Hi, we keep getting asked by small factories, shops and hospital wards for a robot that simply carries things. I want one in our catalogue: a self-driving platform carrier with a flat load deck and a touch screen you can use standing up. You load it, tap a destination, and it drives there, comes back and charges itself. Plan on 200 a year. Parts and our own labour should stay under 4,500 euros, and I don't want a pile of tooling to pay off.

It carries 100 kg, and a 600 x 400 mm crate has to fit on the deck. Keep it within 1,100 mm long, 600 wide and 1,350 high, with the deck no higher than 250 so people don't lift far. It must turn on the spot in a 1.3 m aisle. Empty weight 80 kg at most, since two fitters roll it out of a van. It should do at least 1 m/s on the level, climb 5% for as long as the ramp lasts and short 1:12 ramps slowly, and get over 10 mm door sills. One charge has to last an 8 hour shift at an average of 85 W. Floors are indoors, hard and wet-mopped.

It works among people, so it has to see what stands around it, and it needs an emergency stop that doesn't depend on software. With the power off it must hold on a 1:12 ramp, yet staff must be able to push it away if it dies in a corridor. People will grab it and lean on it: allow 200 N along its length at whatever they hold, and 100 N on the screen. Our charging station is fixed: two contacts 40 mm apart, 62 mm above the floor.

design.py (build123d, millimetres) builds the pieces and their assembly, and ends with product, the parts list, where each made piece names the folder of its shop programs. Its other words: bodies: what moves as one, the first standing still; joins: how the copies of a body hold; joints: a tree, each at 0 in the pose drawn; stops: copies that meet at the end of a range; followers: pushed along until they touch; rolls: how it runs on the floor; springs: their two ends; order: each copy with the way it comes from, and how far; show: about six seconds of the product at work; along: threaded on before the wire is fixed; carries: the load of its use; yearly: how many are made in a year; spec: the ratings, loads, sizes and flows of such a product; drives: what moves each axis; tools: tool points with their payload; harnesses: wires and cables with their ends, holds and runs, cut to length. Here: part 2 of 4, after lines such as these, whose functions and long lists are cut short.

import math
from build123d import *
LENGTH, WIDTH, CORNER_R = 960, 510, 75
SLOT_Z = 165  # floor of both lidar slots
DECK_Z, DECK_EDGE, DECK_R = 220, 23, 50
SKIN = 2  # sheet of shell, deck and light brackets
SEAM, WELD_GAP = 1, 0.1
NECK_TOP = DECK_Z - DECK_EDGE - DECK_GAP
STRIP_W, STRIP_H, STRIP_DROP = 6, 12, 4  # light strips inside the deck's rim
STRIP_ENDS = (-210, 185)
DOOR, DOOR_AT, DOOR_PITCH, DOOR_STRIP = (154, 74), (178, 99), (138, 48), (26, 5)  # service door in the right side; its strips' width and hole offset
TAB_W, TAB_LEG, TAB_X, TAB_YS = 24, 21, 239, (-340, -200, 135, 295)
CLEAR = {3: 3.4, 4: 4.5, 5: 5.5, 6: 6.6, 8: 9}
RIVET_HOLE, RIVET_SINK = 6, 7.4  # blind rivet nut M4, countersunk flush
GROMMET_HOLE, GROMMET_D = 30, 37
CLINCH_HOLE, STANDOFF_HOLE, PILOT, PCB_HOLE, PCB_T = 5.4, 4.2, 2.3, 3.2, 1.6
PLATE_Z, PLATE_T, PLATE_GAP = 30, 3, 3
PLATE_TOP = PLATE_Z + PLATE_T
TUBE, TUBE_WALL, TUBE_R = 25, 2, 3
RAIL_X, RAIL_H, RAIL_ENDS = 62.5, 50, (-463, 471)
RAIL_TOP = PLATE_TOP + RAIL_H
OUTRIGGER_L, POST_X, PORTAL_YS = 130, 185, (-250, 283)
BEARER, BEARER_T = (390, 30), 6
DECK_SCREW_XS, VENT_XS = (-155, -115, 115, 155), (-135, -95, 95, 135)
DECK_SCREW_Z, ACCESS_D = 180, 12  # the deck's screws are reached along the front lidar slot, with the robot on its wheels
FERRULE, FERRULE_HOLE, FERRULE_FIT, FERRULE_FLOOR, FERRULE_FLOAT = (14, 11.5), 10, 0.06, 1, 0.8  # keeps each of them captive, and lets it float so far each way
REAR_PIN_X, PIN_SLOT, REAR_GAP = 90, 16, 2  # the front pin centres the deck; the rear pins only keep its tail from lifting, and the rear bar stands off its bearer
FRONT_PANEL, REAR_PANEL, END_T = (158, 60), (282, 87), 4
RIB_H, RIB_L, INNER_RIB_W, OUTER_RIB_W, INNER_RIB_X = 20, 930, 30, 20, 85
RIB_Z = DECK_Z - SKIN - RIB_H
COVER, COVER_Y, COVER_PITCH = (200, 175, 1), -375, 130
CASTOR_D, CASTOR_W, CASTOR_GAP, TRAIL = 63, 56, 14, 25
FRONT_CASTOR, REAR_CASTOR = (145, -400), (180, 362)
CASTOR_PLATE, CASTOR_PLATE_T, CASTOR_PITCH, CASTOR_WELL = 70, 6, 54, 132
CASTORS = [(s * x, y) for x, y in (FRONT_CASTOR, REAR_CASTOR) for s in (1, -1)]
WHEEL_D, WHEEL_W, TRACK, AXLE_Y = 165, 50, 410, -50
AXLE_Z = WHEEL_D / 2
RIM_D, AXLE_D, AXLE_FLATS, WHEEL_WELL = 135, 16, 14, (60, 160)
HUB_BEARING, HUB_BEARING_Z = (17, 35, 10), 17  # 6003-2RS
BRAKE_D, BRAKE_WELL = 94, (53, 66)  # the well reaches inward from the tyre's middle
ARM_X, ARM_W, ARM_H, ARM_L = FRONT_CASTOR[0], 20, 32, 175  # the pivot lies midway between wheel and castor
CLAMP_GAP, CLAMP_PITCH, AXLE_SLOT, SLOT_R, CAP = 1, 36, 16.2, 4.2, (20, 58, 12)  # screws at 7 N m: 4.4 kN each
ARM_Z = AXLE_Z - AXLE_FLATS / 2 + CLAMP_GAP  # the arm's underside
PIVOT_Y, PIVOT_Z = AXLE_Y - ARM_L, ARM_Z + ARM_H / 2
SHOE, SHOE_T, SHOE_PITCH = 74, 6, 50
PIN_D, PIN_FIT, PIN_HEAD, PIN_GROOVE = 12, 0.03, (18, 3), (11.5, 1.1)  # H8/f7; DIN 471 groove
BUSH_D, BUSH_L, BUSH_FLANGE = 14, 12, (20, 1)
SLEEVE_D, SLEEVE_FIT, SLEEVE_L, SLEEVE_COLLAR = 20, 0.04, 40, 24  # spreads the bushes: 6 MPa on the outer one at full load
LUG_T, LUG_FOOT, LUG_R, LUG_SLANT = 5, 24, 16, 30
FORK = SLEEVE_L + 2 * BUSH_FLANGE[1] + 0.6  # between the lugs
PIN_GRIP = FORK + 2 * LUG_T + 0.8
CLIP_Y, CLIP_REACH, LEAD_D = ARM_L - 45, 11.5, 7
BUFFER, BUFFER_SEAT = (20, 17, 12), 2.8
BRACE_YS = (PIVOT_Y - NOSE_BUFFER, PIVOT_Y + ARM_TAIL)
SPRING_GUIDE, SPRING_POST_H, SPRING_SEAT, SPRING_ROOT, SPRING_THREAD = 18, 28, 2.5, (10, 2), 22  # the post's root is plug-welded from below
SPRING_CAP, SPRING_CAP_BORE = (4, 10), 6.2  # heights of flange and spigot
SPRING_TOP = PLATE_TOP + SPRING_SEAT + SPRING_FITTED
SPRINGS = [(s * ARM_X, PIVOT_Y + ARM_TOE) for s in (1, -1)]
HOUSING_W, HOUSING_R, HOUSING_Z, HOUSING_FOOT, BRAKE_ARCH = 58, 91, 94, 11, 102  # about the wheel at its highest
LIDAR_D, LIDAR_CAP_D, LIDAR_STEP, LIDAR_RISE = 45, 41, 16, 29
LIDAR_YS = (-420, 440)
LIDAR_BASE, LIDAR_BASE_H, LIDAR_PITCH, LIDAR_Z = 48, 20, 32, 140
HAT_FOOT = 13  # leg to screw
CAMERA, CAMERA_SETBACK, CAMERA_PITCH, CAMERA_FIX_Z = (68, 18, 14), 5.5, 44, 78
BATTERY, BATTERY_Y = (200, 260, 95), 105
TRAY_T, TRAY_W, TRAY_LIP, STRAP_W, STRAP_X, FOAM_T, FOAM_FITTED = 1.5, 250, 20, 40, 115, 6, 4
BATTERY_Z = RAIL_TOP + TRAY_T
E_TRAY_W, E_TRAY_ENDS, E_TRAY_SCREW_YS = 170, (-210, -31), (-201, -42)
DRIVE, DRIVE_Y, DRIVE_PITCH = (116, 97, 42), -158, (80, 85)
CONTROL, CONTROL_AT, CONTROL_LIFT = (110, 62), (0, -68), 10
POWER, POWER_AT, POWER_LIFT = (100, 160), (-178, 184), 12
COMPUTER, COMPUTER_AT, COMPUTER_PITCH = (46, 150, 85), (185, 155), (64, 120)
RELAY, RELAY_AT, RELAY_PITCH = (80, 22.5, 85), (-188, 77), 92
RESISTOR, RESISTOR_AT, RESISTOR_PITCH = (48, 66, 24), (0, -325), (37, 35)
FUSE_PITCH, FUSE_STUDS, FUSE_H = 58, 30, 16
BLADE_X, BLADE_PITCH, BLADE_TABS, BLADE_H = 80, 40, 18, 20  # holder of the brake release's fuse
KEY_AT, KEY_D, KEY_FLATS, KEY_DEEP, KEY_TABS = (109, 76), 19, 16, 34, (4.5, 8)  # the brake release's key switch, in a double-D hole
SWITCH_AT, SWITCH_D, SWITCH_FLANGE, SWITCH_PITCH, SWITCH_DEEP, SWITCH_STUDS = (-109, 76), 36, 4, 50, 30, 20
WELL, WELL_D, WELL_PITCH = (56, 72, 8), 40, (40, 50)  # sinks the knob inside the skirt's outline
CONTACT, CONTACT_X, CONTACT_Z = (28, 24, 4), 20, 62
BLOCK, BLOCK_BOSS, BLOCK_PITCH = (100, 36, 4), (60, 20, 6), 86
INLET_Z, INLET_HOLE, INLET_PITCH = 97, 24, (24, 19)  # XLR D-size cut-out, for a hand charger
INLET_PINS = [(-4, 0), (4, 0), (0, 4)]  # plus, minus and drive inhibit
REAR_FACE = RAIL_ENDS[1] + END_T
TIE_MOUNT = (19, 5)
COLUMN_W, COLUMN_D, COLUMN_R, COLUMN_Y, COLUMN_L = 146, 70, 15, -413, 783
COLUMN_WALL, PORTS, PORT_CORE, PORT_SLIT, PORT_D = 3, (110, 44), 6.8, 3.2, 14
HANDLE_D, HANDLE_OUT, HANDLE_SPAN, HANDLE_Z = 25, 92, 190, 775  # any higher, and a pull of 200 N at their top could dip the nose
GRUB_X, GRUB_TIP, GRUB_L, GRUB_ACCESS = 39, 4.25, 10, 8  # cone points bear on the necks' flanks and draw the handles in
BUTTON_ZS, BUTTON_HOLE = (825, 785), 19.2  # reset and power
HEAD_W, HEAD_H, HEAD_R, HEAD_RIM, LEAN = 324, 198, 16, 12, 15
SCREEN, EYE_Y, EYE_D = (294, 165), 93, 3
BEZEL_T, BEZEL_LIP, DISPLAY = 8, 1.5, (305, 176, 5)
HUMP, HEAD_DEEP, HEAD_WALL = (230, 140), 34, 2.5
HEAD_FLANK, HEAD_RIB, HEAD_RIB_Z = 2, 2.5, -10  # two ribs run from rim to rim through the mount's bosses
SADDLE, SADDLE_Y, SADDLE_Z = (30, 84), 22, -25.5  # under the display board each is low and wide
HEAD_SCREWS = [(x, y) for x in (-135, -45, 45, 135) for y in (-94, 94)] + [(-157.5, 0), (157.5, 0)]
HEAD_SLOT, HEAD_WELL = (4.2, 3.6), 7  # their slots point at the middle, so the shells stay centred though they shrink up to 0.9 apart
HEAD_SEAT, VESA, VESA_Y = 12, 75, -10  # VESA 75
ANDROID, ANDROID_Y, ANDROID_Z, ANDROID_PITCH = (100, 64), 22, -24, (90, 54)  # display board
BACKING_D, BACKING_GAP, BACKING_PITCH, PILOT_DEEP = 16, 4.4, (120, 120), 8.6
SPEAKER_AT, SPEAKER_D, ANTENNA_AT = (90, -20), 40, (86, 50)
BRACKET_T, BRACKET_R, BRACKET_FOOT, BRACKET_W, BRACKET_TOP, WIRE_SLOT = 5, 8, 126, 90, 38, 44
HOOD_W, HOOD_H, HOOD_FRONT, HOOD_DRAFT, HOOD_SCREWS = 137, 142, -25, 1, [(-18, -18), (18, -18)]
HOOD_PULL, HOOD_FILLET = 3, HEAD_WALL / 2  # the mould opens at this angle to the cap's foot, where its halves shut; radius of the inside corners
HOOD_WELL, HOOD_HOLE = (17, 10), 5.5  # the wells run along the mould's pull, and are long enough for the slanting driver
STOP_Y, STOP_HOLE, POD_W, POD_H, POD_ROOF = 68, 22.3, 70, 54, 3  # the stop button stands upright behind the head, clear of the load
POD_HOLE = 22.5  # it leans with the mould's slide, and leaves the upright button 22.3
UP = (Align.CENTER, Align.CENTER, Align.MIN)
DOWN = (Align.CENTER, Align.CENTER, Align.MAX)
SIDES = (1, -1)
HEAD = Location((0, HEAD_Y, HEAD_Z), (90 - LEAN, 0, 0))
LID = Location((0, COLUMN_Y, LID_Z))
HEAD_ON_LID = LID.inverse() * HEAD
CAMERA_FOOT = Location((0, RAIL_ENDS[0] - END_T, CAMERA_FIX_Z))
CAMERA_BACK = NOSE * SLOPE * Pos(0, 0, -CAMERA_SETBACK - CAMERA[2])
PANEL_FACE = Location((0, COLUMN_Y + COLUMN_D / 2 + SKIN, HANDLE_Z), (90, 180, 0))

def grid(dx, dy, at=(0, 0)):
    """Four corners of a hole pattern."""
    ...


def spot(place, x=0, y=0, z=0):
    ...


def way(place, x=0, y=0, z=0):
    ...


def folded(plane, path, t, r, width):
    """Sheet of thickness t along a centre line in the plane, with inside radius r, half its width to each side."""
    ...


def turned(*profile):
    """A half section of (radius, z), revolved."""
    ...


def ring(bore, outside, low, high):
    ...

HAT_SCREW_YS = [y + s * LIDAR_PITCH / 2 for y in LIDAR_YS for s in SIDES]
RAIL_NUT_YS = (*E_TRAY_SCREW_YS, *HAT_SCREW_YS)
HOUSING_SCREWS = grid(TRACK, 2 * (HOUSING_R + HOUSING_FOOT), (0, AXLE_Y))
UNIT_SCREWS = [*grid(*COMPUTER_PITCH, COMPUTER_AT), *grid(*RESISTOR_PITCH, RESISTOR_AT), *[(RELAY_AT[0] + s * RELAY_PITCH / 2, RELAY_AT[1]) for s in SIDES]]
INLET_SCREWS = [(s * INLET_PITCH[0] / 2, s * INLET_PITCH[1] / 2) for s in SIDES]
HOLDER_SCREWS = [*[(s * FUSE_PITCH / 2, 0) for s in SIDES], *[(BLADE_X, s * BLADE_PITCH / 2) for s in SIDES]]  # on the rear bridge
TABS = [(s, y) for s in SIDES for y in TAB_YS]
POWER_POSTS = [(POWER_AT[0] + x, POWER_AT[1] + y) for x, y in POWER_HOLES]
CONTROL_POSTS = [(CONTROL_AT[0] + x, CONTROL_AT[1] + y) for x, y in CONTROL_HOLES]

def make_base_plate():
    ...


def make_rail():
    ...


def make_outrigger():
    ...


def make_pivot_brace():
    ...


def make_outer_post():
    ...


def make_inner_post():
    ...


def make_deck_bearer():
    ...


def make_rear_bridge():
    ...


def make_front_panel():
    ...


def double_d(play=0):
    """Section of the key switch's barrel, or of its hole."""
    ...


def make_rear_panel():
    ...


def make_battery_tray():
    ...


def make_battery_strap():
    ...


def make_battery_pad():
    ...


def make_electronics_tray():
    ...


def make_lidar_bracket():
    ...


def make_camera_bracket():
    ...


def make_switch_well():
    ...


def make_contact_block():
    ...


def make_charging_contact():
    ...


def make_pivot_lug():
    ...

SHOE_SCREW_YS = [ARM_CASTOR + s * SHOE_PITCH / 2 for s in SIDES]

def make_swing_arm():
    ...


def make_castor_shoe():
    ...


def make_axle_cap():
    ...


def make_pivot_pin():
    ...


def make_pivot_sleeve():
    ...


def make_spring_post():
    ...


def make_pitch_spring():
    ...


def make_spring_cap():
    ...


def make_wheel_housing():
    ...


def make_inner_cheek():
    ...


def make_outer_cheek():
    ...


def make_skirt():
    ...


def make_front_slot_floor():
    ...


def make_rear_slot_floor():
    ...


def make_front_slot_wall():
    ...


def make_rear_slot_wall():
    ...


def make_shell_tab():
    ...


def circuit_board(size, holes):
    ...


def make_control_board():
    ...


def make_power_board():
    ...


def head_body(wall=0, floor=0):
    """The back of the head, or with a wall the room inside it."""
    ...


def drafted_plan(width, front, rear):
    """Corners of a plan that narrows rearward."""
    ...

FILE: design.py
def hood_body(wall=0, roof=0):
    rear, lean = COLUMN_D / 2, math.tan(math.radians(LEAN))
    front, top = HOOD_FRONT - 2 * wall, HOOD_H - roof
    with BuildPart() as body:
        with BuildSketch(Plane.YZ):
            Polygon((front, 0), (rear - wall, 0), (rear + 10 - wall, top), (front + top * lean, top), align=None)
        extrude(amount=HOOD_W, both=True)
        with BuildSketch():
            Polygon(*drafted_plan(HOOD_W - 2 * wall, front - 1, COLUMN_D), align=None)
        extrude(amount=2 * HOOD_H, both=True, mode=Mode.INTERSECT)
        fillet([e for e in body.edges() if e.center().Z > 1 and e.center().Y > 20], 8 - wall)
    return body.part


def pod_body(wall=0, roof=0):
    """The nose on the cap's back that carries the stop button."""
    r = POD_W / 2 - wall
    with BuildPart() as body:
        with BuildSketch(Plane.XY.offset(HOOD_H - roof)) as plan:
            Polygon(*drafted_plan(2 * r, STOP_Y - POD_W / 2, STOP_Y + r), align=None)
            fillet(plan.vertices().group_by(Axis.Y)[-1], r - 2)
        extrude(amount=-POD_H - 5)
        with Locations(Location((0, STOP_Y, HOOD_H - POD_H + wall), (HOOD_PULL + 2 * HOOD_DRAFT, 0, 0))):
            Box(2 * POD_W, 2 * POD_W, POD_H, align=DOWN, mode=Mode.SUBTRACT)
        rims = [edge for k in (0, -1) for edge in body.faces().sort_by(Axis.Z)[k].edges().sort_by(Axis.Y)[1:]]
        fillet(rims, HOOD_FILLET + HEAD_WALL - wall)
    return body.part


def hood_wells(wall=0, floor=0):
    """Two wells in the cap's back; their floors lie on the head bracket."""
    back = HEAD_ON_LID * Pos(0, 0, -HEAD_DEEP - BRACKET_T)
    length, width = HOOD_WELL
    with BuildPart() as wells:
        for at in HOOD_SCREWS:
            with BuildSketch(Plane(Location(spot(back, *at, -PLATE_T), (HOOD_PULL - 90, 0, 0)) * Pos(0, (length - width) / 2, -10))):
                SlotOverall(length + 2 * wall, width + 2 * wall, rotation=90)
            extrude(amount=35, taper=-2 * HOOD_DRAFT)
        split(bisect_by=Plane(back).offset(-floor), keep=Keep.BOTTOM)
        fillet(wells.faces().filter_by(Plane(back)).edges(), HOOD_FILLET + wall)
    return wells.part


def hood_form(wall=0, roof=0, floor=PLATE_T):
    """The cap's outside, or with a wall the room in it; nose and wells are blended in at an even wall."""
    with BuildPart() as body:
        add(hood_body(wall, roof))
        add(pod_body(wall, roof))
        fillet(body.edges(Select.NEW), HOOD_FILLET + wall)
        add(hood_wells(wall, floor), mode=Mode.SUBTRACT)
        fillet(body.edges(Select.NEW), HOOD_FILLET + HEAD_WALL - wall)
    return body.part


def make_column_cap():
    with BuildPart() as cap:
        add(hood_form())
        add(hood_form(HEAD_WALL, POD_ROOF, 0), mode=Mode.SUBTRACT)
        with Locations(Location((0, STOP_Y, HOOD_H - POD_ROOF / 2), (HOOD_PULL, 0, 0))):  # IEC 60947-5-1, 22 mm
            Hole(POD_HOLE / 2, 2 * POD_ROOF)
        add(HEAD_ON_LID * Pos(0, 0, -SEAM) * head_body(), mode=Mode.SUBTRACT)
        with Locations(*[Location(spot(HEAD_ON_LID, *at, -HEAD_DEEP - BRACKET_T - PLATE_T / 2), (90 + HOOD_PULL, 0, 0)) for at in HOOD_SCREWS]):
            Hole(HOOD_HOLE / 2, PLATE_T)
    return cap.part


def make_head_bezel():
    with BuildPart() as bezel:
        with BuildSketch():
            RectangleRounded(HEAD_W, HEAD_H, HEAD_R)
        extrude(amount=-BEZEL_T)
        fillet(bezel.edges().group_by(Axis.Z)[-1], 1.5)
        Box(SCREEN[0] + 0.8, SCREEN[1] + 0.8, 3 * BEZEL_T, mode=Mode.SUBTRACT)
        with Locations((0, 0, -BEZEL_LIP)):
            Box(DISPLAY[0] + 1, DISPLAY[1] + 1, BEZEL_T, align=DOWN, mode=Mode.SUBTRACT)
        with Locations((0, EYE_Y, -BEZEL_LIP - 1)):
            Box(6.4, 6.4, BEZEL_T, align=DOWN, mode=Mode.SUBTRACT)
            Hole(EYE_D / 2 + 0.2)
        with Locations(*[(x, y, -BEZEL_T) for x, y in HEAD_SCREWS]):  # for M3 inserts
            Hole(4 / 2, 5)
    return bezel.part


def make_display_pad():
    with BuildPart() as pad:
        with BuildSketch():
            RectangleRounded(BACKING_D, BACKING_D, 3)
        extrude(amount=FOAM_T)
    return pad.part


def make_head_back():
    floor = HEAD_WALL - HEAD_DEEP
    with BuildPart() as room:
        add(head_body(HEAD_FLANK, HEAD_WALL))
        with Locations(*HEAD_SCREWS):
            Cylinder(5.2, HEAD_DEEP, align=DOWN, mode=Mode.SUBTRACT)
        with BuildSketch(Plane.XY.offset(HEAD_RIB_Z)):
            with GridLocations(VESA, 0, 2, 1):
                Rectangle(HEAD_RIB, HEAD_H)
            with Locations((0, ANDROID_Y)):
                Rectangle(ANDROID[0], ANDROID[1] + 3, mode=Mode.SUBTRACT)
        extrude(amount=-HEAD_DEEP, mode=Mode.SUBTRACT)
        with BuildSketch(Plane.XY.offset(SADDLE_Z)):
            with Locations(*[(s * VESA / 2, SADDLE_Y) for s in SIDES]):
                SlotOverall(SADDLE[1], SADDLE[0], rotation=90)
        extrude(amount=-HEAD_DEEP, mode=Mode.SUBTRACT)
    with BuildPart() as back:
        add(head_body())
        add(room.part, mode=Mode.SUBTRACT)
        with Locations(*[(x, y, floor) for x, y in grid(*BACKING_PITCH)]):  # posts back up the display through foam pads
            add(ring(BACKING_D - 2 * HEAD_WALL, BACKING_D, 0, -floor - BEZEL_LIP - DISPLAY[2] - BACKING_GAP))
        with Locations(*[(x, y, floor) for x, y in grid(VESA, VESA, (0, VESA_Y))]):
            Cylinder(5.5, 5.5, align=UP)
            Hole(5 / 2, 8)  # for M4 inserts
        with Locations(*[(x, y, floor) for x, y in grid(*ANDROID_PITCH, (0, ANDROID_Y))]):
            Cylinder(3.5, ANDROID_Z - floor, align=UP)
            with Locations((0, 0, ANDROID_Z - floor)):
                Hole(PILOT / 2, PILOT_DEEP)
        with Locations((*SPEAKER_AT, floor)):  # seat and grille of the speaker
            Cylinder(SPEAKER_D / 2 + 2, 3, align=UP)
            Cylinder(SPEAKER_D / 2 - 2.6, 3, align=UP, mode=Mode.SUBTRACT)
            with Locations((0, 0, 1)):
                Cylinder(SPEAKER_D / 2 + 0.3, 3, align=UP, mode=Mode.SUBTRACT)
            for radius, count in ((0, 1), (5, 6), (10, 12), (15, 18)):
                with PolarLocations(radius, count):
                    Hole(1.5, 2 * HEAD_WALL)
        with BuildSketch():
            with Locations(*[Location((x, y), math.degrees(math.atan2(y, x))) for x, y in HEAD_SCREWS]):
                SlotOverall(*HEAD_SLOT)
        extrude(amount=-HEAD_SEAT, mode=Mode.SUBTRACT)
        with Locations(*[(x, y, -HEAD_SEAT) for x, y in HEAD_SCREWS]):
            Cylinder(HEAD_WELL / 2, HEAD_DEEP, align=DOWN, mode=Mode.SUBTRACT)
        with BuildSketch():  # under the cap: for the wires, a finger on their plugs, and the tips of the cap's screws
            with Locations((0, -46)):
                RectangleRounded(WIRE_SLOT, 80, 6)
        extrude(amount=-HEAD_DEEP, mode=Mode.SUBTRACT)
    return back.part


# ---- Hub motor: z is the axle, pointing outward from the middle of the tyre

SHOULDER = ARM_X + ARM_W / 2 - TRACK / 2  # the axle's shoulder lies against the arm
LEAD_Z = SHOULDER - ARM_W - 5


def make_hub_axle():
    with BuildPart() as axle:
        add(turned((0, LEAD_Z - 6), (AXLE_D / 2, LEAD_Z - 6), (AXLE_D / 2, SHOULDER), (10, SHOULDER), (10, -22), (HUB_BEARING[0] / 2, -22), (HUB_BEARING[0] / 2, 22), (0, 22)))
        with Locations(*[(0, s * (AXLE_FLATS / 2 + 5), SHOULDER) for s in SIDES]):
            Box(20, 10, 40, align=DOWN, mode=Mode.SUBTRACT)
        with Locations((0, 0, LEAD_Z)):  # the potted lead leaves the axle sideways
            Cylinder(4.5, 24, rotation=(0, 90, 0))
    return axle.part


def make_hub_stator():
    with BuildPart() as stator:
        add(turned((8.5, -8), (16, -8), (16, -2), (34, -2), (34, -12), (40, -12), (40, 12), (34, 12), (34, 2), (16, 2), (16, 8), (8.5, 8)))
        with PolarLocations(47.5, 27):  # wound teeth
            Box(17, 7.5, 30)
    return stator.part


def make_hub_encoder():
    return ring(HUB_BEARING[0], 56, -9.6, -8)


def make_hub_magnets():
    with BuildPart() as magnets:
        add(ring(114, 127, -14, 14))
        with PolarLocations(57, 30):
            Box(5, 1.5, 28, mode=Mode.SUBTRACT)
    return magnets.part


def make_hub_shell():
    r, seat = RIM_D / 2, HUB_BEARING[1] / 2
    return turned((r - 4, -20), (r, -20), (r, 24), (r - 6, 24), (r - 10, 22), (28, 22), (22, 26), (0, 26), (0, 23), (15, 23), (15, 22), (seat, 22), (seat, 12), (22, 12), (24, 18), (r - 4, 18))


def make_hub_cover():
    r, seat = RIM_D / 2, HUB_BEARING[1] / 2
    return turned((10.3, -33), (15, -33), (15, -24), (r, -24), (r, -20), (24, -20), (22, -12), (seat, -12), (seat, -22), (15, -22), (15, -22.5), (10.3, -22.5))


def make_hub_brake():
    """Magnet body, armature and counter plate, keyed to the axle; springs clamp the disc until the coil lifts the armature."""
    r, back = BRAKE_D / 2, SHOULDER + 1
    return turned((10, back), (r - 1, back), (r, back + 1), (r, -26), (16, -26), (16, -28.9), (42, -28.9), (42, -32.1), (16, -32.1), (16, -35), (10, -35))


def make_hub_brake_disc():
    """It is splined to the cover's neck; the splines are left off."""
    return ring(30, 82, -32, -29)


def make_hub_bearing_inner():
    with BuildPart() as inner:
        add(ring(HUB_BEARING[0], 23, -HUB_BEARING[2] / 2, HUB_BEARING[2] / 2))
        with PolarLocations(13, 10):
            Sphere(2.4)
    return inner.part


def make_hub_bearing_outer():
    with BuildPart() as outer:
        add(ring(23.1, HUB_BEARING[1], -HUB_BEARING[2] / 2, HUB_BEARING[2] / 2))
        Torus(13, 2.45, mode=Mode.SUBTRACT)
        Cylinder(14.5, 8, mode=Mode.SUBTRACT)  # a seal stays on each side
    return outer.part


def make_tyre():
    with BuildPart() as tyre:
        Cylinder(WHEEL_D / 2, WHEEL_W)
        fillet(tyre.edges().filter_by(GeomType.CIRCLE), 7)
        Hole(RIM_D / 2)
        for z in (-9, 7):
            add(ring(WHEEL_D - 4, WHEEL_D + 2, z, z + 2), mode=Mode.SUBTRACT)
    return tyre.part


# ---- Castor: the origin is on the floor under the swivel

CASTOR_AXLE = Location((0, -TRAIL, CASTOR_D / 2), (0, 90, 0))


def make_castor_plate():
    with BuildPart() as plate:
        with BuildSketch(Plane.XY.offset(RAIL_TOP)):
            RectangleRounded(CASTOR_PLATE, CASTOR_PLATE, 6)
            with GridLocations(CASTOR_PITCH, CASTOR_PITCH, 2, 2):
                Circle(6 / 2, mode=Mode.SUBTRACT)
        extrude(amount=-CASTOR_PLATE_T)
        add(turned((20.1, 70), (28, 70), (28, 77), (23.1, 77), (23.1, 73), (20.1, 73)))  # outer ring of the swivel race
    return plate.part


def make_castor_fork():
    with BuildPart() as fork:
        add(turned((0, 65), (26, 65), (26, 69.5), (20, 69.5), (20, 73.1), (23, 73.1), (23, 76.9), (0, 76.9)))
        with BuildSketch(Plane.YZ):
            Polygon((-TRAIL - 13, CASTOR_D / 2), (-TRAIL + 9, CASTOR_D / 2 - 9), (22, 65), (-24, 65), align=None)
            with Locations((-TRAIL, CASTOR_D / 2)):
                Circle(14)
                Circle(5.05, mode=Mode.SUBTRACT)
        extrude(amount=CASTOR_GAP / 2 - 1, both=True)
    return fork.part


def make_castor_wheels():
    with BuildPart() as wheels:
        with Locations(*[(0, 0, s * (CASTOR_W + CASTOR_GAP) / 4) for s in SIDES]):
            Cylinder(CASTOR_D / 2, (CASTOR_W - CASTOR_GAP) / 2)
        fillet(wheels.edges().filter_by(GeomType.CIRCLE), 4)
        for s in SIDES:
            add(ring(22, 46, s * CASTOR_W / 2 - 3, s * CASTOR_W / 2 + 3), mode=Mode.SUBTRACT)
        Cylinder(8, CASTOR_W)
        add(ring(10, 20, 0.9 - CASTOR_GAP / 2, CASTOR_GAP / 2 - 0.9), mode=Mode.SUBTRACT)
    return wheels.part


# ---- Electric units

LIDAR_PORT = (0, LIDAR_BASE / 2, 10)
BATTERY_PORT, BATTERY_DATA = (15, BATTERY[1] / 2 + 2, 50), (5, -BATTERY[1] / 2 - 2, 65)
DRIVE_MOTOR_Z, DRIVE_SUPPLY, DRIVE_SAFETY, DRIVE_CAN = 18, (-40, 22), (-10, 24), (22, 24)
DRIVE_CHOPPER = (0, 10 - DRIVE[1] / 2, 14)
COMPUTER_PORTS = {"usb1": -60, "usb2": -36, "usb3": -14, "usb4": 8, "supply": 32, "lan": 58}
RELAY_PORTS = {"inputs": -18, "outputs": 21}


def make_lidar():
    floor = SLOT_Z - LIDAR_Z
    with BuildPart() as lidar:
        with BuildSketch():
            RectangleRounded(LIDAR_BASE, LIDAR_BASE, 6)
        extrude(amount=LIDAR_BASE_H)
        Cylinder(LIDAR_D / 2, floor + LIDAR_STEP, align=UP)
        chamfer(lidar.edges().sort_by(Axis.Z)[-1], 1.5)
        Cylinder(LIDAR_CAP_D / 2, floor + LIDAR_RISE, align=UP)
        fillet(lidar.edges().sort_by(Axis.Z)[-1], 1.5)
        with GridLocations(LIDAR_PITCH, LIDAR_PITCH, 2, 2):
            Hole(3 / 2, 8)
    return lidar.part


def make_depth_camera():
    with BuildPart() as camera:
        with BuildSketch():
            RectangleRounded(*CAMERA[:2], 4)
        extrude(amount=CAMERA[2])
        with Locations(*[(x, 0, CAMERA[2]) for x in (-20, -6, 6, 20)]):  # lenses and projector
            Hole(3.5, 1)
        with GridLocations(CAMERA_PITCH, 0, 2, 1):
            Hole(3 / 2, 8)
    return camera.part


def make_battery():
    with BuildPart() as battery:
        Box(*BATTERY, align=UP)
        fillet(battery.edges(), 4)
        with Locations(BATTERY_PORT):  # XT60 socket
            Box(26, 4, 14, align=(Align.CENTER, Align.MAX, Align.CENTER))
        with Locations(BATTERY_DATA):  # the gauge's CAN socket
            Box(14, 4, 9, align=(Align.CENTER, Align.MIN, Align.CENTER))
    return battery.part


def make_servo_drive():
    with BuildPart() as drive:
        Box(DRIVE_PITCH[0] + 16, DRIVE[1], 3, align=UP)
        Box(DRIVE[0] - 4, DRIVE[1] - 24, DRIVE[2] - 2, align=UP)
        with Locations((0, -14, DRIVE[2] - 2)):  # cooling ribs
            with GridLocations(8, 0, 13, 1):
                Box(4, 45, 10, mode=Mode.SUBTRACT)
        with Locations((0, 0, DRIVE_MOTOR_Z)):  # a motor socket at each end
            Box(DRIVE[0], 24, 12)
        with Locations(DRIVE_CHOPPER):
            Box(14, 4, 12, align=(Align.CENTER, Align.MIN, Align.CENTER))
        with Locations(DRIVE_SUPPLY, DRIVE_SAFETY, DRIVE_CAN):
            Box(20, 11, DRIVE[2], align=UP)
        with GridLocations(*DRIVE_PITCH, 2, 2):
            Hole(CLEAR[4] / 2)
    return drive.part


def make_braking_resistor():
    with BuildPart() as resistor:
        Box(*RESISTOR[:2], 3, align=UP)
        Box(26, *RESISTOR[1:], align=UP)
        with Locations((0, 0, RESISTOR[2])):  # cooling ribs
            with GridLocations(5, 0, 5, 1):
                Box(2.5, RESISTOR[1], 6, mode=Mode.SUBTRACT)
        with GridLocations(*RESISTOR_PITCH, 2, 2):
            Hole(CLEAR[4] / 2)
    return resistor.part


def make_safety_relay():
    with BuildPart() as relay:
        Box(RELAY_PITCH + 10, RELAY[1], 3, align=UP)
        Box(*RELAY[:2], RELAY[2] - 1, align=UP)
        with Locations(*[(x, 0) for x in RELAY_PORTS.values()]):
            Box(33, 9, RELAY[2], align=UP)
        with GridLocations(RELAY_PITCH, 0, 2, 1):
            Hole(CLEAR[4] / 2)
    return relay.part


def make_charge_socket():
    with BuildPart() as socket:
        with BuildSketch():
            RectangleRounded(31, 26, 3.5)
            with Locations(*INLET_SCREWS):
                Circle(PCB_HOLE / 2, mode=Mode.SUBTRACT)
        extrude(amount=2)
        Cylinder(23.6 / 2, 19, align=DOWN)
        add(ring(15.7, 19.2, -10, 2), mode=Mode.SUBTRACT)
        with Locations(*INLET_PINS):
            Cylinder(1.4, 24, align=DOWN)
            Hole(1.2, 10)
    return socket.part


def make_computer():
    with BuildPart() as computer:
        Box(COMPUTER[0], COMPUTER[1], COMPUTER[2] - 1, align=UP)
        with GridLocations(COMPUTER[0], 9, 2, 15):  # cooling ribs
            Box(10, 5, COMPUTER[2], align=UP, mode=Mode.SUBTRACT)
        Box(COMPUTER_PITCH[0] + 14, COMPUTER[1], 3, align=UP)
        with Locations(*[(0, y) for y in COMPUTER_PORTS.values()]):
            Box(18, 12, COMPUTER[2], align=UP)
        with GridLocations(*COMPUTER_PITCH, 2, 2):
            Hole(CLEAR[4] / 2)
    return computer.part


def make_main_fuse():
    with BuildPart() as fuse:
        with BuildSketch():
            RectangleRounded(FUSE_PITCH + 12, 22, 5)
        extrude(amount=4)
        Box(FUSE_STUDS + 16, 22, FUSE_H, align=UP)
        Box(12, 12, FUSE_H + 6, align=UP)
        with GridLocations(FUSE_STUDS, 0, 2, 1):
            Cylinder(5 / 2, FUSE_H + 9, align=UP)
        with GridLocations(FUSE_PITCH, 0, 2, 1):
            Hole(CLEAR[4] / 2)
    return fuse.part


def make_release_fuse():
    with BuildPart() as fuse:
        with BuildSketch():
            RectangleRounded(14, BLADE_PITCH + 12, 5)
        extrude(amount=4)
        Box(BLADE_TABS + 8, 26, BLADE_H - 8, align=UP)
        Box(5, 19, BLADE_H + 4, align=UP)
        with GridLocations(BLADE_TABS, 0, 2, 1):
            Box(0.8, 6.3, BLADE_H, align=UP)
        with GridLocations(0, BLADE_PITCH, 1, 2):
            Hole(CLEAR[4] / 2)
    return fuse.part


def make_release_switch():
    with BuildPart() as switch:
        Cylinder(22 / 2, 3, align=UP)
        chamfer(switch.edges().sort_by(Axis.Z)[-1], 1)
        extrude(double_d(), amount=-18)
        Cylinder(KEY_FLATS / 2 - 0.2, KEY_DEEP - 6, align=DOWN)
        with GridLocations(*KEY_TABS, 3, 2):
            Box(0.5, 2.8, KEY_DEEP, align=DOWN)
        Hole(6.05, 14)
        add(ring(10, 14.2, -14, -11.9), mode=Mode.SUBTRACT)
    return switch.part


def make_release_switch_lock():
    """It stands at run, the only place where its key comes out; the key stays with the supervisor."""
    with BuildPart() as lock:
        add(turned((0, -13.9), (7, -13.9), (7, -12), (6, -12), (6, 3), (0, 3)))
        Box(2, 7, 22, mode=Mode.SUBTRACT)
    return lock.part


def make_release_switch_nut():
    return nut(KEY_D, 22, 3)


def make_main_switch():
    with BuildPart() as switch:
        with BuildSketch():
            RectangleRounded(44, SWITCH_PITCH + 12, 10)
        extrude(amount=SWITCH_FLANGE)
        Cylinder(SWITCH_D / 2, SWITCH_DEEP, align=DOWN)
        with GridLocations(SWITCH_STUDS, 0, 2, 1):
            Cylinder(5 / 2, SWITCH_DEEP + 10, align=DOWN)
        with GridLocations(0, SWITCH_PITCH, 1, 2):
            Hole(CLEAR[4] / 2)
        Hole(5.05, 12)
        add(ring(8, 13, -12, -9.9), mode=Mode.SUBTRACT)
    return switch.part


def make_main_switch_knob():
    with BuildPart() as knob:
        with Locations((0, 0, 4.1)):
            Box(8, 32, 13, align=UP)
            fillet(knob.edges().group_by(Axis.Z)[-1], 2)
            Cylinder(18, 3, align=UP)
            Cylinder(5, 16, align=DOWN)
        add(ring(8, 12.8, -11.9, -10))  # the collar that keeps it in
    return knob.part


def make_stop_body():
    with BuildPart() as body:
        Cylinder(29.5 / 2, 11, align=UP)
        fillet(body.edges().group_by(Axis.Z)[-1], 1.2)
        Cylinder(22 / 2, 13, align=DOWN)
        with Locations((0, 0, 11)):
            Hole(9.15, 6)
    return body.part


def make_stop_head():
    with BuildPart() as head:
        with Locations((0, 0, 39)):
            Cylinder(40 / 2, 19, align=DOWN)
        fillet(head.edges().group_by(Axis.Z)[-1], 9.5)
        fillet(head.edges().group_by(Axis.Z)[0], 1.5)
        with Locations((0, 0, 10)):
            Cylinder(9, 12, align=UP)
    return head.part


def make_stop_nut():
    with BuildPart() as nut:
        add(ring(22, 29, -6, 0))
        with PolarLocations(29 / 2, 12):
            Hole(1.4)
    return nut.part


def make_stop_contacts():
    with BuildPart() as contacts:
        with Locations((0, 0, -13)):
            Box(29.5, 29.5, 6, align=DOWN)
        with Locations((-10, 0, -19), (0, 0, -19), (10, 0, -19)):  # their push-in terminals face the open side of the pod
            Box(9.7, 29.5, 28, align=DOWN)
    return contacts.part


def make_stop_disc():
    return ring(STOP_HOLE, 60, -1, 0)


def make_button_body():
    with BuildPart() as body:
        add(turned((0, -30), (8.5, -30), (8.5, -16), (9.5, -16), (9.5, 0), (11, 0), (11, 1.2), (10.2, 2), (7.35, 2), (7.35, -3), (0, -3)))
        with GridLocations(9.5, 0, 2, 1):
            with Locations((0, 0, -30)):
                Box(0.5, 2.8, 7, align=DOWN)
    return body.part


def make_button():
    return turned((0, -0.5), (7.25, -0.5), (7.25, 2), (7, 2.3), (0, 2.3))


def make_button_nut():
    return nut(19, 22, 3)


def deck_strip(end_y):
    x, y = WIDTH / 2 - SKIN - STRIP_W / 2, math.copysign(LENGTH / 2 - SKIN - STRIP_W / 2, end_y)
    return folded(Plane.XY, [(-x, end_y), (-x, y), (x, y), (x, end_y)], STRIP_W, DECK_R - SKIN - STRIP_W, STRIP_H)


def make_front_light_strip():
    return deck_strip(STRIP_ENDS[0])


def make_rear_light_strip():
    return deck_strip(STRIP_ENDS[1])


DISPLAY_PORT = (-85, -45, -BEZEL_LIP - DISPLAY[2] - 2.5)


def make_touch_display():
    with BuildPart() as display:
        with Locations((0, 0, -BEZEL_LIP)):
            Box(*DISPLAY, align=DOWN)
            Box(*SCREEN, BEZEL_LIP - 0.2, align=UP)  # touch glass
        with Locations(DISPLAY_PORT):
            Box(24, 8, 5, align=(Align.CENTER, Align.MAX, Align.CENTER))
    return display.part


def make_face_camera():
    with BuildPart() as camera:
        Box(6, 6, 4, align=DOWN)
        Cylinder(EYE_D / 2, 2, align=UP)
    return camera.part


def make_display_board():
    w, h = ANDROID
    with BuildPart() as board:
        add(circuit_board(ANDROID, grid(*ANDROID_PITCH)))
        for x, y, size in ((-10, 10.5 - h / 2, (16, 21, 13.5)), (12, 4 - h / 2, (8, 8, 7)), (3 - w / 2, 0, (6, 24, 5)),
                           (w / 2 - 4, -10, (8, 7, 6)), (0, h / 2 - 3, (9, 6, 5)), (14, 6, (30, 30, 8))):  # sockets and the processor's sink
            with Locations((x, y, PCB_T)):
                Box(*size, align=UP)
    return board.part


def make_speaker():
    r = SPEAKER_D / 2
    return turned((0, -5.5), (8.5, -5.5), (8.5, -3.5), (16.5, -3.5), (17.2, -1.2), (r, -1.2), (r, 0), (r - 2.6, 0), (6, -2.2), (0, -1))


def make_antenna():
    with BuildPart() as antenna:
        Box(36, 12, 0.6, align=UP)
    return antenna.part


# ---- Standard parts

def make_pivot_bush():
    r, (flange, t) = BUSH_D / 2, BUSH_FLANGE
    return turned((PIN_D / 2, t - BUSH_L), (r - 0.4, t - BUSH_L), (r, t - BUSH_L + 0.8), (r, 0), (flange / 2, 0), (flange / 2, t), (PIN_D / 2, t))


def make_circlip():
    with BuildPart() as clip:
        with BuildSketch():
            with Locations((0, 0.4)):
                Circle(7.2)
            with Locations((-3.4, -6.4), (3.4, -6.4)):
                Circle(1.9)
                Circle(0.85, mode=Mode.SUBTRACT)
            Circle(PIN_GROOVE[0] / 2, mode=Mode.SUBTRACT)
            Rectangle(3.3, 12, align=(Align.CENTER, Align.MAX), mode=Mode.SUBTRACT)
        extrude(amount=1)
    return clip.part

def make_buffer_washer():
    return ring(4.3, 10.6, BUFFER_SEAT - 1, BUFFER_SEAT)


def make_bump_buffer():
    foot, top, height = BUFFER
    with BuildPart() as buffer:
        Cone(foot / 2, top / 2, height, align=UP)
        fillet(buffer.edges().group_by(Axis.Z)[-1], 1.1)
        with Locations((0, 0, height)):
            CounterBoreHole(4.3 / 2, 9 / 2, height - BUFFER_SEAT)
        add(make_buffer_washer(), mode=Mode.SUBTRACT)  # moulded in
    return buffer.part


def make_lead_clip():
    with BuildPart() as clip:
        with BuildSketch(Plane.XZ):
            Rectangle(CLIP_REACH + 5, 2.4, align=(Align.MIN, Align.MIN))
            with Locations((0, LEAD_D / 2 + 1.2)):
                Circle(LEAD_D / 2 + 1.2)
                Circle(LEAD_D / 2, mode=Mode.SUBTRACT)
        extrude(amount=5, both=True)
        with Locations((CLIP_REACH, 0)):
            Hole(2.2)
    return clip.part


def make_tie_mount():
    side, height = TIE_MOUNT
    with BuildPart() as mount:
        Box(side, side, 1.5, align=UP)
        Box(10, 6, height, align=UP)
        with Locations((0, 0, 1.5)):
            Box(5, 6, 2, align=UP, mode=Mode.SUBTRACT)
    return mount.part


def socket_screw(d, length, head, key):
    """head: its half section from the shank outward and up."""
    top = head[-1][1]
    with BuildPart() as screw:
        add(turned((0, -length), (0.38 * d, -length), (d / 2, 0.12 * d - length), *head, (0, top)))
        with BuildSketch(Plane.XY.offset(top)):
            RegularPolygon(key / 2, 6, major_radius=False)
        extrude(amount=-0.35 * d, mode=Mode.SUBTRACT)
    return screw.part


def button_screw(d, length):
    r, key = {3: (2.85, 2), 4: (3.8, 2.5)}[d]
    return socket_screw(d, length, [(d / 2, 0), (r, 0), (r, 0.1 * d), (0.8 * r, 0.35 * d), (0.45 * r, 0.55 * d)], key)


def cap_screw(d, length):
    r, key = {6: (5, 5), 8: (6.5, 6)}[d]
    return socket_screw(d, length, [(d / 2, 0), (r, 0), (r, 0.9 * d), (0.9 * r, d)], key)


def nut(d, flats, height):
    with BuildPart() as hexagon:
        with BuildSketch():
            RegularPolygon(flats / 2, 6, major_radius=False)
            Circle(d / 2, mode=Mode.SUBTRACT)
        extrude(amount=height)
    return hexagon.part


def make_deck_screw():
    return socket_screw(6, 13, [(3, 0), (5.5, 0), (5.5, 3.3), (5, 3.8)], 4)


def make_deck_screw_ferrule():
    r, length, hole = FERRULE[0] / 2, FERRULE[1], (FERRULE_HOLE + FERRULE_FIT) / 2
    bore, room = 3 + FERRULE_FLOAT, 5.5 + FERRULE_FLOAT
    return turned((bore, -4), (hole - 0.4, -4), (hole, -3.6), (hole, 0), (r, 0), (r, length), (4.4, length), (4.4, length - 0.5), (room, length - 0.5),
                  (room, FERRULE_FLOOR), (bore, FERRULE_FLOOR))


def make_handle_screw():
    with BuildPart() as screw:
        Cylinder(6 / 2, GRUB_L, align=DOWN)
        chamfer(screw.edges().sort_by(Axis.Z)[0], 2.25)
        with BuildSketch():
            RegularPolygon(3 / 2, 6, major_radius=False)
        extrude(amount=-3.5, mode=Mode.SUBTRACT)
    return screw.part


def tapping_screw(length):
    return turned((0, -length), (0.3, -length), (1.45, 2.3 - length), (1.45, 0), (2.75, 0), (2.75, 1.4), (1.8, 2.4), (0, 2.4))


def make_contact_screw():
    return socket_screw(4, 20, [(2, -2.48), (4.48, 0)], 2.5)


def make_rivet_nut():
    """As sold, its knurl filling the hole; the collar that setting folds behind the wall is left off."""
    r = RIVET_HOLE / 2
    return turned((2, -10), (r - 0.4, -10), (r, -9.6), (r, r - RIVET_SINK / 2), (RIVET_SINK / 2 - 0.1, -0.1), (2.35, -0.1), (2.35, -5.5), (2, -5.5))


def make_grommet():
    lip, bore = 2.2, 24
    with BuildPart() as grommet:
        with Locations((0, 0, lip / 2), (0, 0, -SKIN - lip / 2)):
            Cylinder(GROMMET_D / 2, lip)
        fillet(grommet.edges(), 0.4 * lip)
        Cylinder(GROMMET_HOLE / 2, SKIN, align=DOWN)
        Hole(bore / 2)
    return grommet.part


def make_clinch_nut():
    return turned((2, -0.9), (CLINCH_HOLE / 2, -0.9), (CLINCH_HOLE / 2, 0), (3.95, 0), (3.95, 2), (2, 2))


# ---- Places

FLIP = Rot(180, 0, 0)
REARWARD = Rot(-90, 0, 0)
FORWARD = Rot(90, 0, 0)


def outward(s):
    """Turns z toward side s, with y up."""
    return Location(Plane((0, 0, 0), x_dir=(0, s, 0), z_dir=(s, 0, 0)))


HUBS = [Pos(s * TRACK / 2, AXLE_Y, AXLE_Z) * outward(s) for s in SIDES]
CLIPS = [Location(Plane((s * (ARM_X - ARM_W / 2), PIVOT_Y + CLIP_Y, AXLE_Z), x_dir=(0, 0, 1), z_dir=(-s, 0, 0))) for s in SIDES]
LIDARS = [Location((0, y, LIDAR_Z), (0, 0, turn)) for y, turn in zip(LIDAR_YS, (0, 180))]
SWITCH = Pos(SWITCH_AT[0], RAIL_ENDS[1] - WELL[2] - SWITCH_FLANGE, SWITCH_AT[1]) * REARWARD
DOCK = Pos(0, REAR_FACE, CONTACT_Z) * REARWARD
INLET = Pos(0, REAR_FACE, INLET_Z) * REARWARD
KEY = Pos(KEY_AT[0], REAR_FACE, KEY_AT[1]) * REARWARD
DOOR_FACE = Pos(-WIDTH / 2, *DOOR_AT) * outward(-1)
BUFFERS = [Pos(s * ARM_X, y, PLATE_TOP + TUBE) for y in BRACE_YS for s in SIDES]
STOP = LID * Pos(0, STOP_Y, HOOD_H + 1)
BUTTONS = [PANEL_FACE * Pos(0, z - HANDLE_Z, 0) for z in BUTTON_ZS]
DISPLAY_BOARD = HEAD * Pos(0, ANDROID_Y, ANDROID_Z)
BRIDGE_TOP, E_TRAY_TOP, CEILING = RAIL_TOP + PLATE_T, RAIL_TOP + SKIN, DECK_Z - SKIN
JOINT_YS = [y - TUBE / 2 - BEARER_T for y in PORTAL_YS]  # the bearers' front faces
BAR_YS = (JOINT_YS[0], JOINT_YS[1] - REAR_GAP)  # the deck bars' rear faces
DECK_SCREWS = [Pos(x, BAR_YS[0] - BEARER_T, DECK_SCREW_Z) * FORWARD for x in DECK_SCREW_XS]
COVER_Z = RIB_Z - COVER[2]
COVER_SCREWS = grid(2 * INNER_RIB_X, COVER_PITCH, (0, COVER_Y))
STRIP_Z = DECK_Z - DECK_EDGE - STRIP_DROP + STRIP_H / 2
X, Y, Z = (1, 0, 0), (0, 1, 0), (0, 0, 1)
NX, NY, NZ = (-1, 0, 0), (0, -1, 0), (0, 0, -1)

# Cable tie mounts: the copy that carries each, its place, the way it faces, the way of the bundle, and the bundle's diameter
RAIL_SIDE, WALL_X, LEDGE_X, CHEEK_X = RAIL_X + TUBE / 2, WIDTH / 2 - SKIN, 113, (TRACK - HOUSING_W) / 2 - SKIN
HOUSING_SLANT = Location((0, AXLE_Y, HOUSING_Z), (-45, 0, 0)) * Pos(0, 0, HOUSING_R + SKIN / 2)
HANDS = [(1, 1, "left"), (2, -1, "right")]  # copy, side of x, and side as the robot drives
TIES = {
    "post": ("Inner post-4", (-RAIL_X, PORTAL_YS[1] + TUBE / 2, 140), Y, X, 4.6),
    "bridge": ("Rear bridge-1", (-100, REAR_CASTOR[1] - 10, BRIDGE_TOP), Z, Y, 4.6),
    "right post": ("Outer post-4", (TUBE / 2 - POST_X, PORTAL_YS[1], 135), X, Y, 9.2),
    "hat": ("Lidar bracket-2", (HAT_FOOT + SKIN / 2 - RAIL_X, 428, 122), X, Y, 6.4),
    "charge bridge": ("Rear bridge-1", (-REAR_CASTOR[0], REAR_CASTOR[1], BRIDGE_TOP), Z, X, 6.4),
    "charge post": ("Outer post-4", (-TUBE / 2 - POST_X, PORTAL_YS[1], 115), NX, Y, 6.4),
    "left post": ("Inner post-3", (RAIL_SIDE, PORTAL_YS[1], 150), X, Y, 4),
    **{f"{side} portal": (f"Inner post-{k + 2}", (s * RAIL_X, PORTAL_YS[1] - TUBE / 2, 100), NY, X, 7.2) for k, s, side in HANDS},
    "right ledge": ("Battery tray-1", (-LEDGE_X, 35, BATTERY_Z), Z, Y, 7.8),
    "left ledge": ("Battery tray-1", (LEDGE_X, 15, BATTERY_Z), Z, Y, 4),
    "tray": ("Electronics tray-1", (-73, -78, E_TRAY_TOP), Z, Y, 7.8),
    "link": ("Rail-2", (-RAIL_SIDE, 38, 70), NX, Y, 7),
    "camera": ("Lidar bracket-1", (37, LIDAR_YS[0] + 10, LIDAR_Z), Z, Y, 4),
    **{f"rail {n}": ("Rail-1", (RAIL_SIDE, y, 70), X, Y, 6.8) for n, y in enumerate((-285, -205, -85), 1)},
    "brace": ("Pivot brace-3", (110, BRACE_YS[1], PLATE_TOP + TUBE), Z, Y, 6.8),
    **{f"{side} wall {n}": ("Skirt-1", (s * WALL_X, y, 150), (-s, 0, 0), Y, 2.8) for _, s, side in HANDS for n, y in enumerate((-335, -195, -55, 85, 210, 335), 1)},
    **{f"{side} housing": (f"Wheel housing-{k}", spot(HOUSING_SLANT, s * 188), way(HOUSING_SLANT, z=1), X, 3.4) for k, s, side in HANDS},
    **{f"{side} arm": (f"Swing arm-{k}", (s * ARM_X, AXLE_Y - 65, ARM_Z + ARM_H), Z, Y, 2.8) for k, s, side in HANDS},
    "relay": ("Safety relay-1", (RELAY_AT[0], RELAY_AT[1] + RELAY[1] / 2, 105), Y, Z, 6.5),
    **{f"cheek {n}": ("Inner cheek-2", (-CHEEK_X, y, 160), X, Y, 3.4) for n, y in enumerate((-15, -80), 1)},
    **{f"strip {n}": ("Deck plate-1", (-238, y, CEILING), NZ, Y, 2.8) for n, y in enumerate((-120, -10, 70), 1)},
    "strip 4": ("Deck plate-1", (-218, 135, CEILING), NZ, X, 3.4),
    **{f"column {n}": ("Column-1", (-18, COLUMN_Y - COLUMN_D / 2 + COLUMN_WALL, z), Y, Z, d) for n, z, d in ((1, 835, 7.6), (2, 705, 9.2))},
    **{f"deck {n}": ("Deck plate-1", (-30, y, CEILING), NZ, Y, 9.2) for n, y in enumerate((-310, -180, -50, 80), 1)},
    **{f"{rib.lower()} rib": (f"{rib} rib-2", (-x, 160, RIB_Z), NZ, X, 9.2) for rib, x in (("Inner", INNER_RIB_X), ("Outer", POST_X))},
    "release 1": ("Rear bridge-1", (120, REAR_CASTOR[1] + 5, BRIDGE_TOP), Z, Y, 4.4),
    **{f"release {n}": ("Rear bridge-1", (x, REAR_CASTOR[1] - 34, BRIDGE_TOP), Z, X, 4) for n, x in ((2, 50), (3, -80))},
    "release 4": ("Outrigger-4", (-150, PORTAL_YS[1], PLATE_TOP + TUBE), Z, X, 4),
}

if __name__ == "__main__":
    m3x8, m4x8, m4x10, m4x12 = (button_screw(*size) for size in ((3, 8), (4, 8), (4, 10), (4, 12)))
    assembly = Compound(children=[
        Location((0, 0, PLATE_Z)) * make_base_plate(),  # Base plate-1
        *[Location((s * RAIL_X, 0, PLATE_TOP + RAIL_H / 2)) * make_rail() for s in SIDES],  # Rail
        *[Location((s * (RAIL_X + TUBE / 2), y, PLATE_TOP + TUBE / 2)) * outward(s) * make_outrigger() for y in PORTAL_YS for s in SIDES],  # Outrigger
        *[Location((s * (RAIL_X + TUBE / 2), y, PLATE_TOP + TUBE / 2)) * outward(s) * make_pivot_brace() for y in BRACE_YS for s in SIDES],  # Pivot brace
        *[Location((s * RAIL_X, y, RAIL_TOP)) * make_rivet_nut() for s in SIDES for y in RAIL_NUT_YS],  # Rail nut
        *[Location((s * POST_X, y, PLATE_TOP + TUBE)) * make_outer_post() for y in PORTAL_YS for s in SIDES],  # Outer post
        *[Location((s * RAIL_X, y, RAIL_TOP)) * make_inner_post() for y in PORTAL_YS for s in SIDES],  # Inner post
        *[Location((0, y + BEARER_T, DECK_SCREW_Z)) * FORWARD * make_deck_bearer() for y in JOINT_YS],  # Deck bearer
        Location((0, REAR_CASTOR[1], RAIL_TOP)) * make_rear_bridge(),  # Rear bridge-1
        *[Location((x, REAR_CASTOR[1] + y, RAIL_TOP)) * FLIP * make_clinch_nut() for x, y in HOLDER_SCREWS],  # Bridge nut
        *[Location((x, y, PLATE_Z)) * FLIP * make_clinch_nut() for x, y in UNIT_SCREWS + HOUSING_SCREWS],  # Floor nut
        Location((0, RAIL_ENDS[0], PLATE_TOP)) * FORWARD * make_front_panel(),  # Front panel-1
        Location((0, REAR_FACE, PLATE_TOP)) * FORWARD * make_rear_panel(),  # Rear panel-1
        Location((0, BATTERY_Y, RAIL_TOP)) * make_battery_tray(),  # Battery tray-1
        *[Location((s * ARM_X + (k * (FORK + LUG_T) - LUG_T) / 2, PIVOT_Y, PIVOT_Z)) * outward(1) * make_pivot_lug() for s in SIDES for k in SIDES],  # Pivot lug
        *[Location((x, y, PLATE_TOP)) * make_spring_post() for x, y in SPRINGS],  # Spring post

        *[Location((s * ARM_X, PIVOT_Y, PIVOT_Z)) * make_swing_arm() for s in SIDES],  # Swing arm
        *[Location((s * ARM_X, PIVOT_Y, PIVOT_Z)) * outward(-s) * make_pivot_sleeve() for s in SIDES],  # Pivot sleeve
        *[Location((s * ARM_X + k * SLEEVE_L / 2, PIVOT_Y, PIVOT_Z)) * outward(k) * make_pivot_bush() for s in SIDES for k in SIDES],  # Pivot bush
        *[Location((s * (ARM_X + FORK / 2 + LUG_T), PIVOT_Y, PIVOT_Z)) * outward(-s) * make_pivot_pin() for s in SIDES],  # Pivot pin
        *[Location((s * (ARM_X + FORK / 2 + LUG_T - PIN_GRIP - 0.05), PIVOT_Y, PIVOT_Z)) * outward(-s) * make_circlip() for s in SIDES],  # Circlip
        *[Location((s * ARM_X, AXLE_Y, ARM_Z - CLAMP_GAP - CAP[2])) * make_axle_cap() for s in SIDES],  # Axle cap
        *[Location((s * ARM_X, AXLE_Y + k * CLAMP_PITCH / 2, ARM_Z - CLAMP_GAP - CAP[2])) * FLIP * cap_screw(8, 30) for s in SIDES for k in SIDES],  # Axle screw
        *[Location((x, y, RAIL_TOP)) * make_castor_shoe() for x, y in CASTORS[:2]],  # Castor shoe
        *[Location((s * ARM_X, PIVOT_Y + y, ARM_Z + ARM_H)) * cap_screw(6, 25) for s in SIDES for y in SHOE_SCREW_YS],  # Shoe screw
        *[place * make_rivet_nut() for place in BUFFERS],  # Buffer nut
        *[place * make_bump_buffer() for place in BUFFERS],  # Bump buffer
        *[place * make_buffer_washer() for place in BUFFERS],  # Buffer washer
        *[place * Pos(0, 0, BUFFER_SEAT) * m4x12 for place in BUFFERS],  # Buffer screw
        *[Location((x, y, PLATE_TOP + SPRING_SEAT)) * make_pitch_spring() for x, y in SPRINGS],  # Pitch spring
        *[Location((x, y, SPRING_TOP)) * make_spring_cap() for x, y in SPRINGS],  # Spring cap
        *[Location((x, y, SPRING_TOP + SPRING_CAP[0])) * cap_screw(6, 50) for x, y in SPRINGS],  # Preload screw
        *[place * make_lead_clip() for place in CLIPS],  # Lead clip
        *[place * Pos(CLIP_REACH, 0, 2.4) * m4x10 for place in CLIPS],  # Clip screw
        *[hub * make_hub_axle() for hub in HUBS],  # Hub axle
        *[hub * make_hub_stator() for hub in HUBS],  # Hub stator
        *[hub * make_hub_encoder() for hub in HUBS],  # Hub encoder
        *[hub * make_hub_brake() for hub in HUBS],  # Hub brake
        *[hub * make_hub_brake_disc() for hub in HUBS],  # Hub brake disc
        *[hub * Pos(0, 0, k * HUB_BEARING_Z) * make_hub_bearing_inner() for hub in HUBS for k in SIDES],  # Hub bearing inner
        *[hub * Pos(0, 0, k * HUB_BEARING_Z) * make_hub_bearing_outer() for hub in HUBS for k in SIDES],  # Hub bearing outer
        *[hub * make_hub_magnets() for hub in HUBS],  # Hub magnets
        *[hub * make_hub_shell() for hub in HUBS],  # Hub shell
        *[hub * make_hub_cover() for hub in HUBS],  # Hub cover
        *[hub * make_tyre() for hub in HUBS],  # Tyre
        *[Location(at) * make_castor_plate() for at in CASTORS],  # Castor plate
        *[Location(at) * make_castor_fork() for at in CASTORS],  # Castor fork
        *[Location(at) * CASTOR_AXLE * make_castor_wheels() for at in CASTORS],  # Castor wheels
        *[Location((x, y, RAIL_TOP + SHOE_T)) * cap_screw(6, 12) for at in CASTORS[:2] for x, y in grid(CASTOR_PITCH, CASTOR_PITCH, at)],  # Castor screw
        *[Location((x, y, BRIDGE_TOP)) * cap_screw(6, 12) for at in CASTORS[2:] for x, y in grid(CASTOR_PITCH, CASTOR_PITCH, at)],  # Castor screw
        *[Location((s * TRACK / 2, AXLE_Y, PLATE_TOP)) * make_wheel_housing() for s in SIDES],  # Wheel housing
        *[Location((s * (TRACK - HOUSING_W) / 2, AXLE_Y, PLATE_TOP)) * outward(-s) * make_inner_cheek() for s in SIDES],  # Inner cheek
        *[Location((s * (TRACK + HOUSING_W) / 2, AXLE_Y, PLATE_TOP)) * outward(s) * make_outer_cheek() for s in SIDES],  # Outer cheek
        *[Location((x, y, PLATE_TOP + SKIN)) * m4x8 for x, y in HOUSING_SCREWS],  # Housing screw

        Location((0, BATTERY_Y, BATTERY_Z)) * make_battery(),  # Battery-1
        Location((0, BATTERY_Y, BATTERY_Z)) * make_battery_strap(),  # Battery strap-1
        Location((0, BATTERY_Y, BATTERY_Z + BATTERY[2] + FOAM_FITTED - FOAM_T)) * make_battery_pad(),  # Battery pad-1
        *[Location((s * STRAP_X, BATTERY_Y, RAIL_TOP)) * FLIP * make_clinch_nut() for s in SIDES],  # Strap nut
        *[Location((s * STRAP_X, BATTERY_Y, BATTERY_Z + SKIN)) * m4x8 for s in SIDES],  # Strap screw
        Location((0, 0, RAIL_TOP)) * make_electronics_tray(),  # Electronics tray-1
        *[Location((s * RAIL_X, y, E_TRAY_TOP)) * m4x12 for s in SIDES for y in E_TRAY_SCREW_YS],  # Tray screw
        Location((0, DRIVE_Y, E_TRAY_TOP)) * make_servo_drive(),  # Servo drive-1
        *[Location((x, y, RAIL_TOP)) * FLIP * make_clinch_nut() for x, y in grid(*DRIVE_PITCH, (0, DRIVE_Y))],  # Drive nut
        *[Location((x, y, E_TRAY_TOP + 3)) * m4x8 for x, y in grid(*DRIVE_PITCH, (0, DRIVE_Y))],  # Drive screw
        Location((*CONTROL_AT, RAIL_TOP + CONTROL_LIFT), (0, 0, 180)) * make_control_board(),  # Control board-1
        *[Location((x, y, RAIL_TOP)) * ring(3, STANDOFF_HOLE, 0, CONTROL_LIFT) for x, y in CONTROL_POSTS],  # Control standoff
        *[Location((x, y, RAIL_TOP + CONTROL_LIFT + PCB_T)) * m3x8 for x, y in CONTROL_POSTS],  # Board screw
        Location((*POWER_AT, PLATE_Z + POWER_LIFT)) * make_power_board(),  # Power board-1
        *[Location((x, y, PLATE_Z)) * ring(3, STANDOFF_HOLE, 0, POWER_LIFT) for x, y in POWER_POSTS],  # Power standoff
        *[Location((x, y, PLATE_Z + POWER_LIFT + PCB_T)) * m3x8 for x, y in POWER_POSTS],  # Board screw
        Location((*COMPUTER_AT, PLATE_TOP)) * make_computer(),  # Computer-1
        Location((*RELAY_AT, PLATE_TOP)) * make_safety_relay(),  # Safety relay-1
        Location((*RESISTOR_AT, PLATE_TOP)) * make_braking_resistor(),  # Braking resistor-1
        *[Location((x, y, PLATE_TOP + 3)) * m4x8 for x, y in UNIT_SCREWS],  # Floor screw
        Location((0, REAR_CASTOR[1], BRIDGE_TOP)) * make_main_fuse(),  # Main fuse-1
        Location((BLADE_X, REAR_CASTOR[1], BRIDGE_TOP)) * make_release_fuse(),  # Release fuse-1
        *[Location((x, REAR_CASTOR[1] + y, BRIDGE_TOP + 4)) * m4x8 for x, y in HOLDER_SCREWS],  # Holder screw
        KEY * make_release_switch(),  # Release switch-1
        KEY * make_release_switch_lock(),  # Release switch lock-1
        KEY * Pos(0, 0, -END_T) * FLIP * make_release_switch_nut(),  # Release switch nut-1
        SWITCH * make_main_switch(),  # Main switch-1
        SWITCH * make_main_switch_knob(),  # Main switch knob-1
        SWITCH * Pos(0, 0, SWITCH_FLANGE) * make_switch_well(),  # Switch well-1
        *[SWITCH * Pos(0, s * SWITCH_PITCH / 2, SWITCH_FLANGE) * FLIP * ring(4, 5, -6, 0) for s in SIDES],  # Well insert
        *[SWITCH * Pos(x, y, SWITCH_FLANGE + WELL[2]) * ring(4, 5, -6, 0) for x, y in grid(*WELL_PITCH)],  # Well insert
        *[SWITCH * Pos(0, s * SWITCH_PITCH / 2) * FLIP * m4x10 for s in SIDES],  # Isolator screw
        *[SWITCH * Pos(x, y, SWITCH_FLANGE + WELL[2] + END_T) * m4x10 for x, y in grid(*WELL_PITCH)],  # Well screw
        DOCK * make_contact_block(),  # Contact block-1
        *[DOCK * Pos(s * CONTACT_X, 0, BLOCK[2] - CONTACT[2] / 2) * make_charging_contact() for s in SIDES],  # Charging contact
        *[DOCK * Pos(s * CONTACT_X, 0, BLOCK[2] + CONTACT[2] / 2) * make_contact_screw() for s in SIDES],  # Contact screw
        *[DOCK * Pos(s * CONTACT_X, 0, -BLOCK_BOSS[2] - z) * FLIP * nut(4, 7, 3.2) for z in (0, 4) for s in SIDES],  # Contact nut
        *[DOCK * Pos(s * CONTACT_X, 0, BLOCK[2] - CONTACT[2] / 2) * FLIP * nut(4, 7, 3.2) for s in SIDES],  # Contact nut
        *[DOCK * Pos(s * BLOCK_PITCH / 2, 0, BLOCK[2]) * m4x8 for s in SIDES],  # Block screw
        INLET * make_charge_socket(),  # Charge socket-1
        *[INLET * Pos(x, y, 2) * m3x8 for x, y in INLET_SCREWS],  # Inlet screw

        *[Location((0, y, RAIL_TOP)) * make_lidar_bracket() for y in LIDAR_YS],  # Lidar bracket
        *[place * make_lidar() for place in LIDARS],  # Lidar
        *[place * Pos(x, y, -SKIN) * FLIP * m3x8 for place in LIDARS for x, y in grid(LIDAR_PITCH, LIDAR_PITCH)],  # Sensor screw
        *[Location((s * RAIL_X, y, RAIL_TOP + SKIN)) * m4x12 for y in HAT_SCREW_YS for s in SIDES],  # Rail screw
        CAMERA_FOOT * make_camera_bracket(),  # Camera bracket-1
        CAMERA_BACK * make_depth_camera(),  # Depth camera-1
        *[CAMERA_BACK * Pos(s * CAMERA_PITCH / 2, 0, -SKIN) * FLIP * m3x8 for s in SIDES],  # Sensor screw
        *[CAMERA_FOOT * Pos(s * CAMERA_PITCH / 2, -SKIN, 0) * FORWARD * m4x8 for s in SIDES],  # Bracket screw

        Location((0, 0, 0)) * make_skirt(),  # Skirt-1
        Location((0, 0, SLOT_Z - SKIN)) * make_front_slot_floor(),  # Front slot floor-1
        Location((0, 0, SLOT_Z - SKIN)) * make_rear_slot_floor(),  # Rear slot floor-1
        Location((0, 0, (SLOT_Z + NECK_TOP) / 2)) * make_front_slot_wall(),  # Front slot wall-1
        Location((0, 0, (SLOT_Z + NECK_TOP) / 2)) * make_rear_slot_wall(),  # Rear slot wall-1
        *[Location((s * (WIDTH / 2 - SKIN), y, PLATE_TOP), (0, 0, 90 - 90 * s)) * make_shell_tab() for s, y in TABS],  # Shell tab
        *[Location((s * TAB_X, y, PLATE_TOP + SKIN)) * make_clinch_nut() for s, y in TABS],  # Shell nut
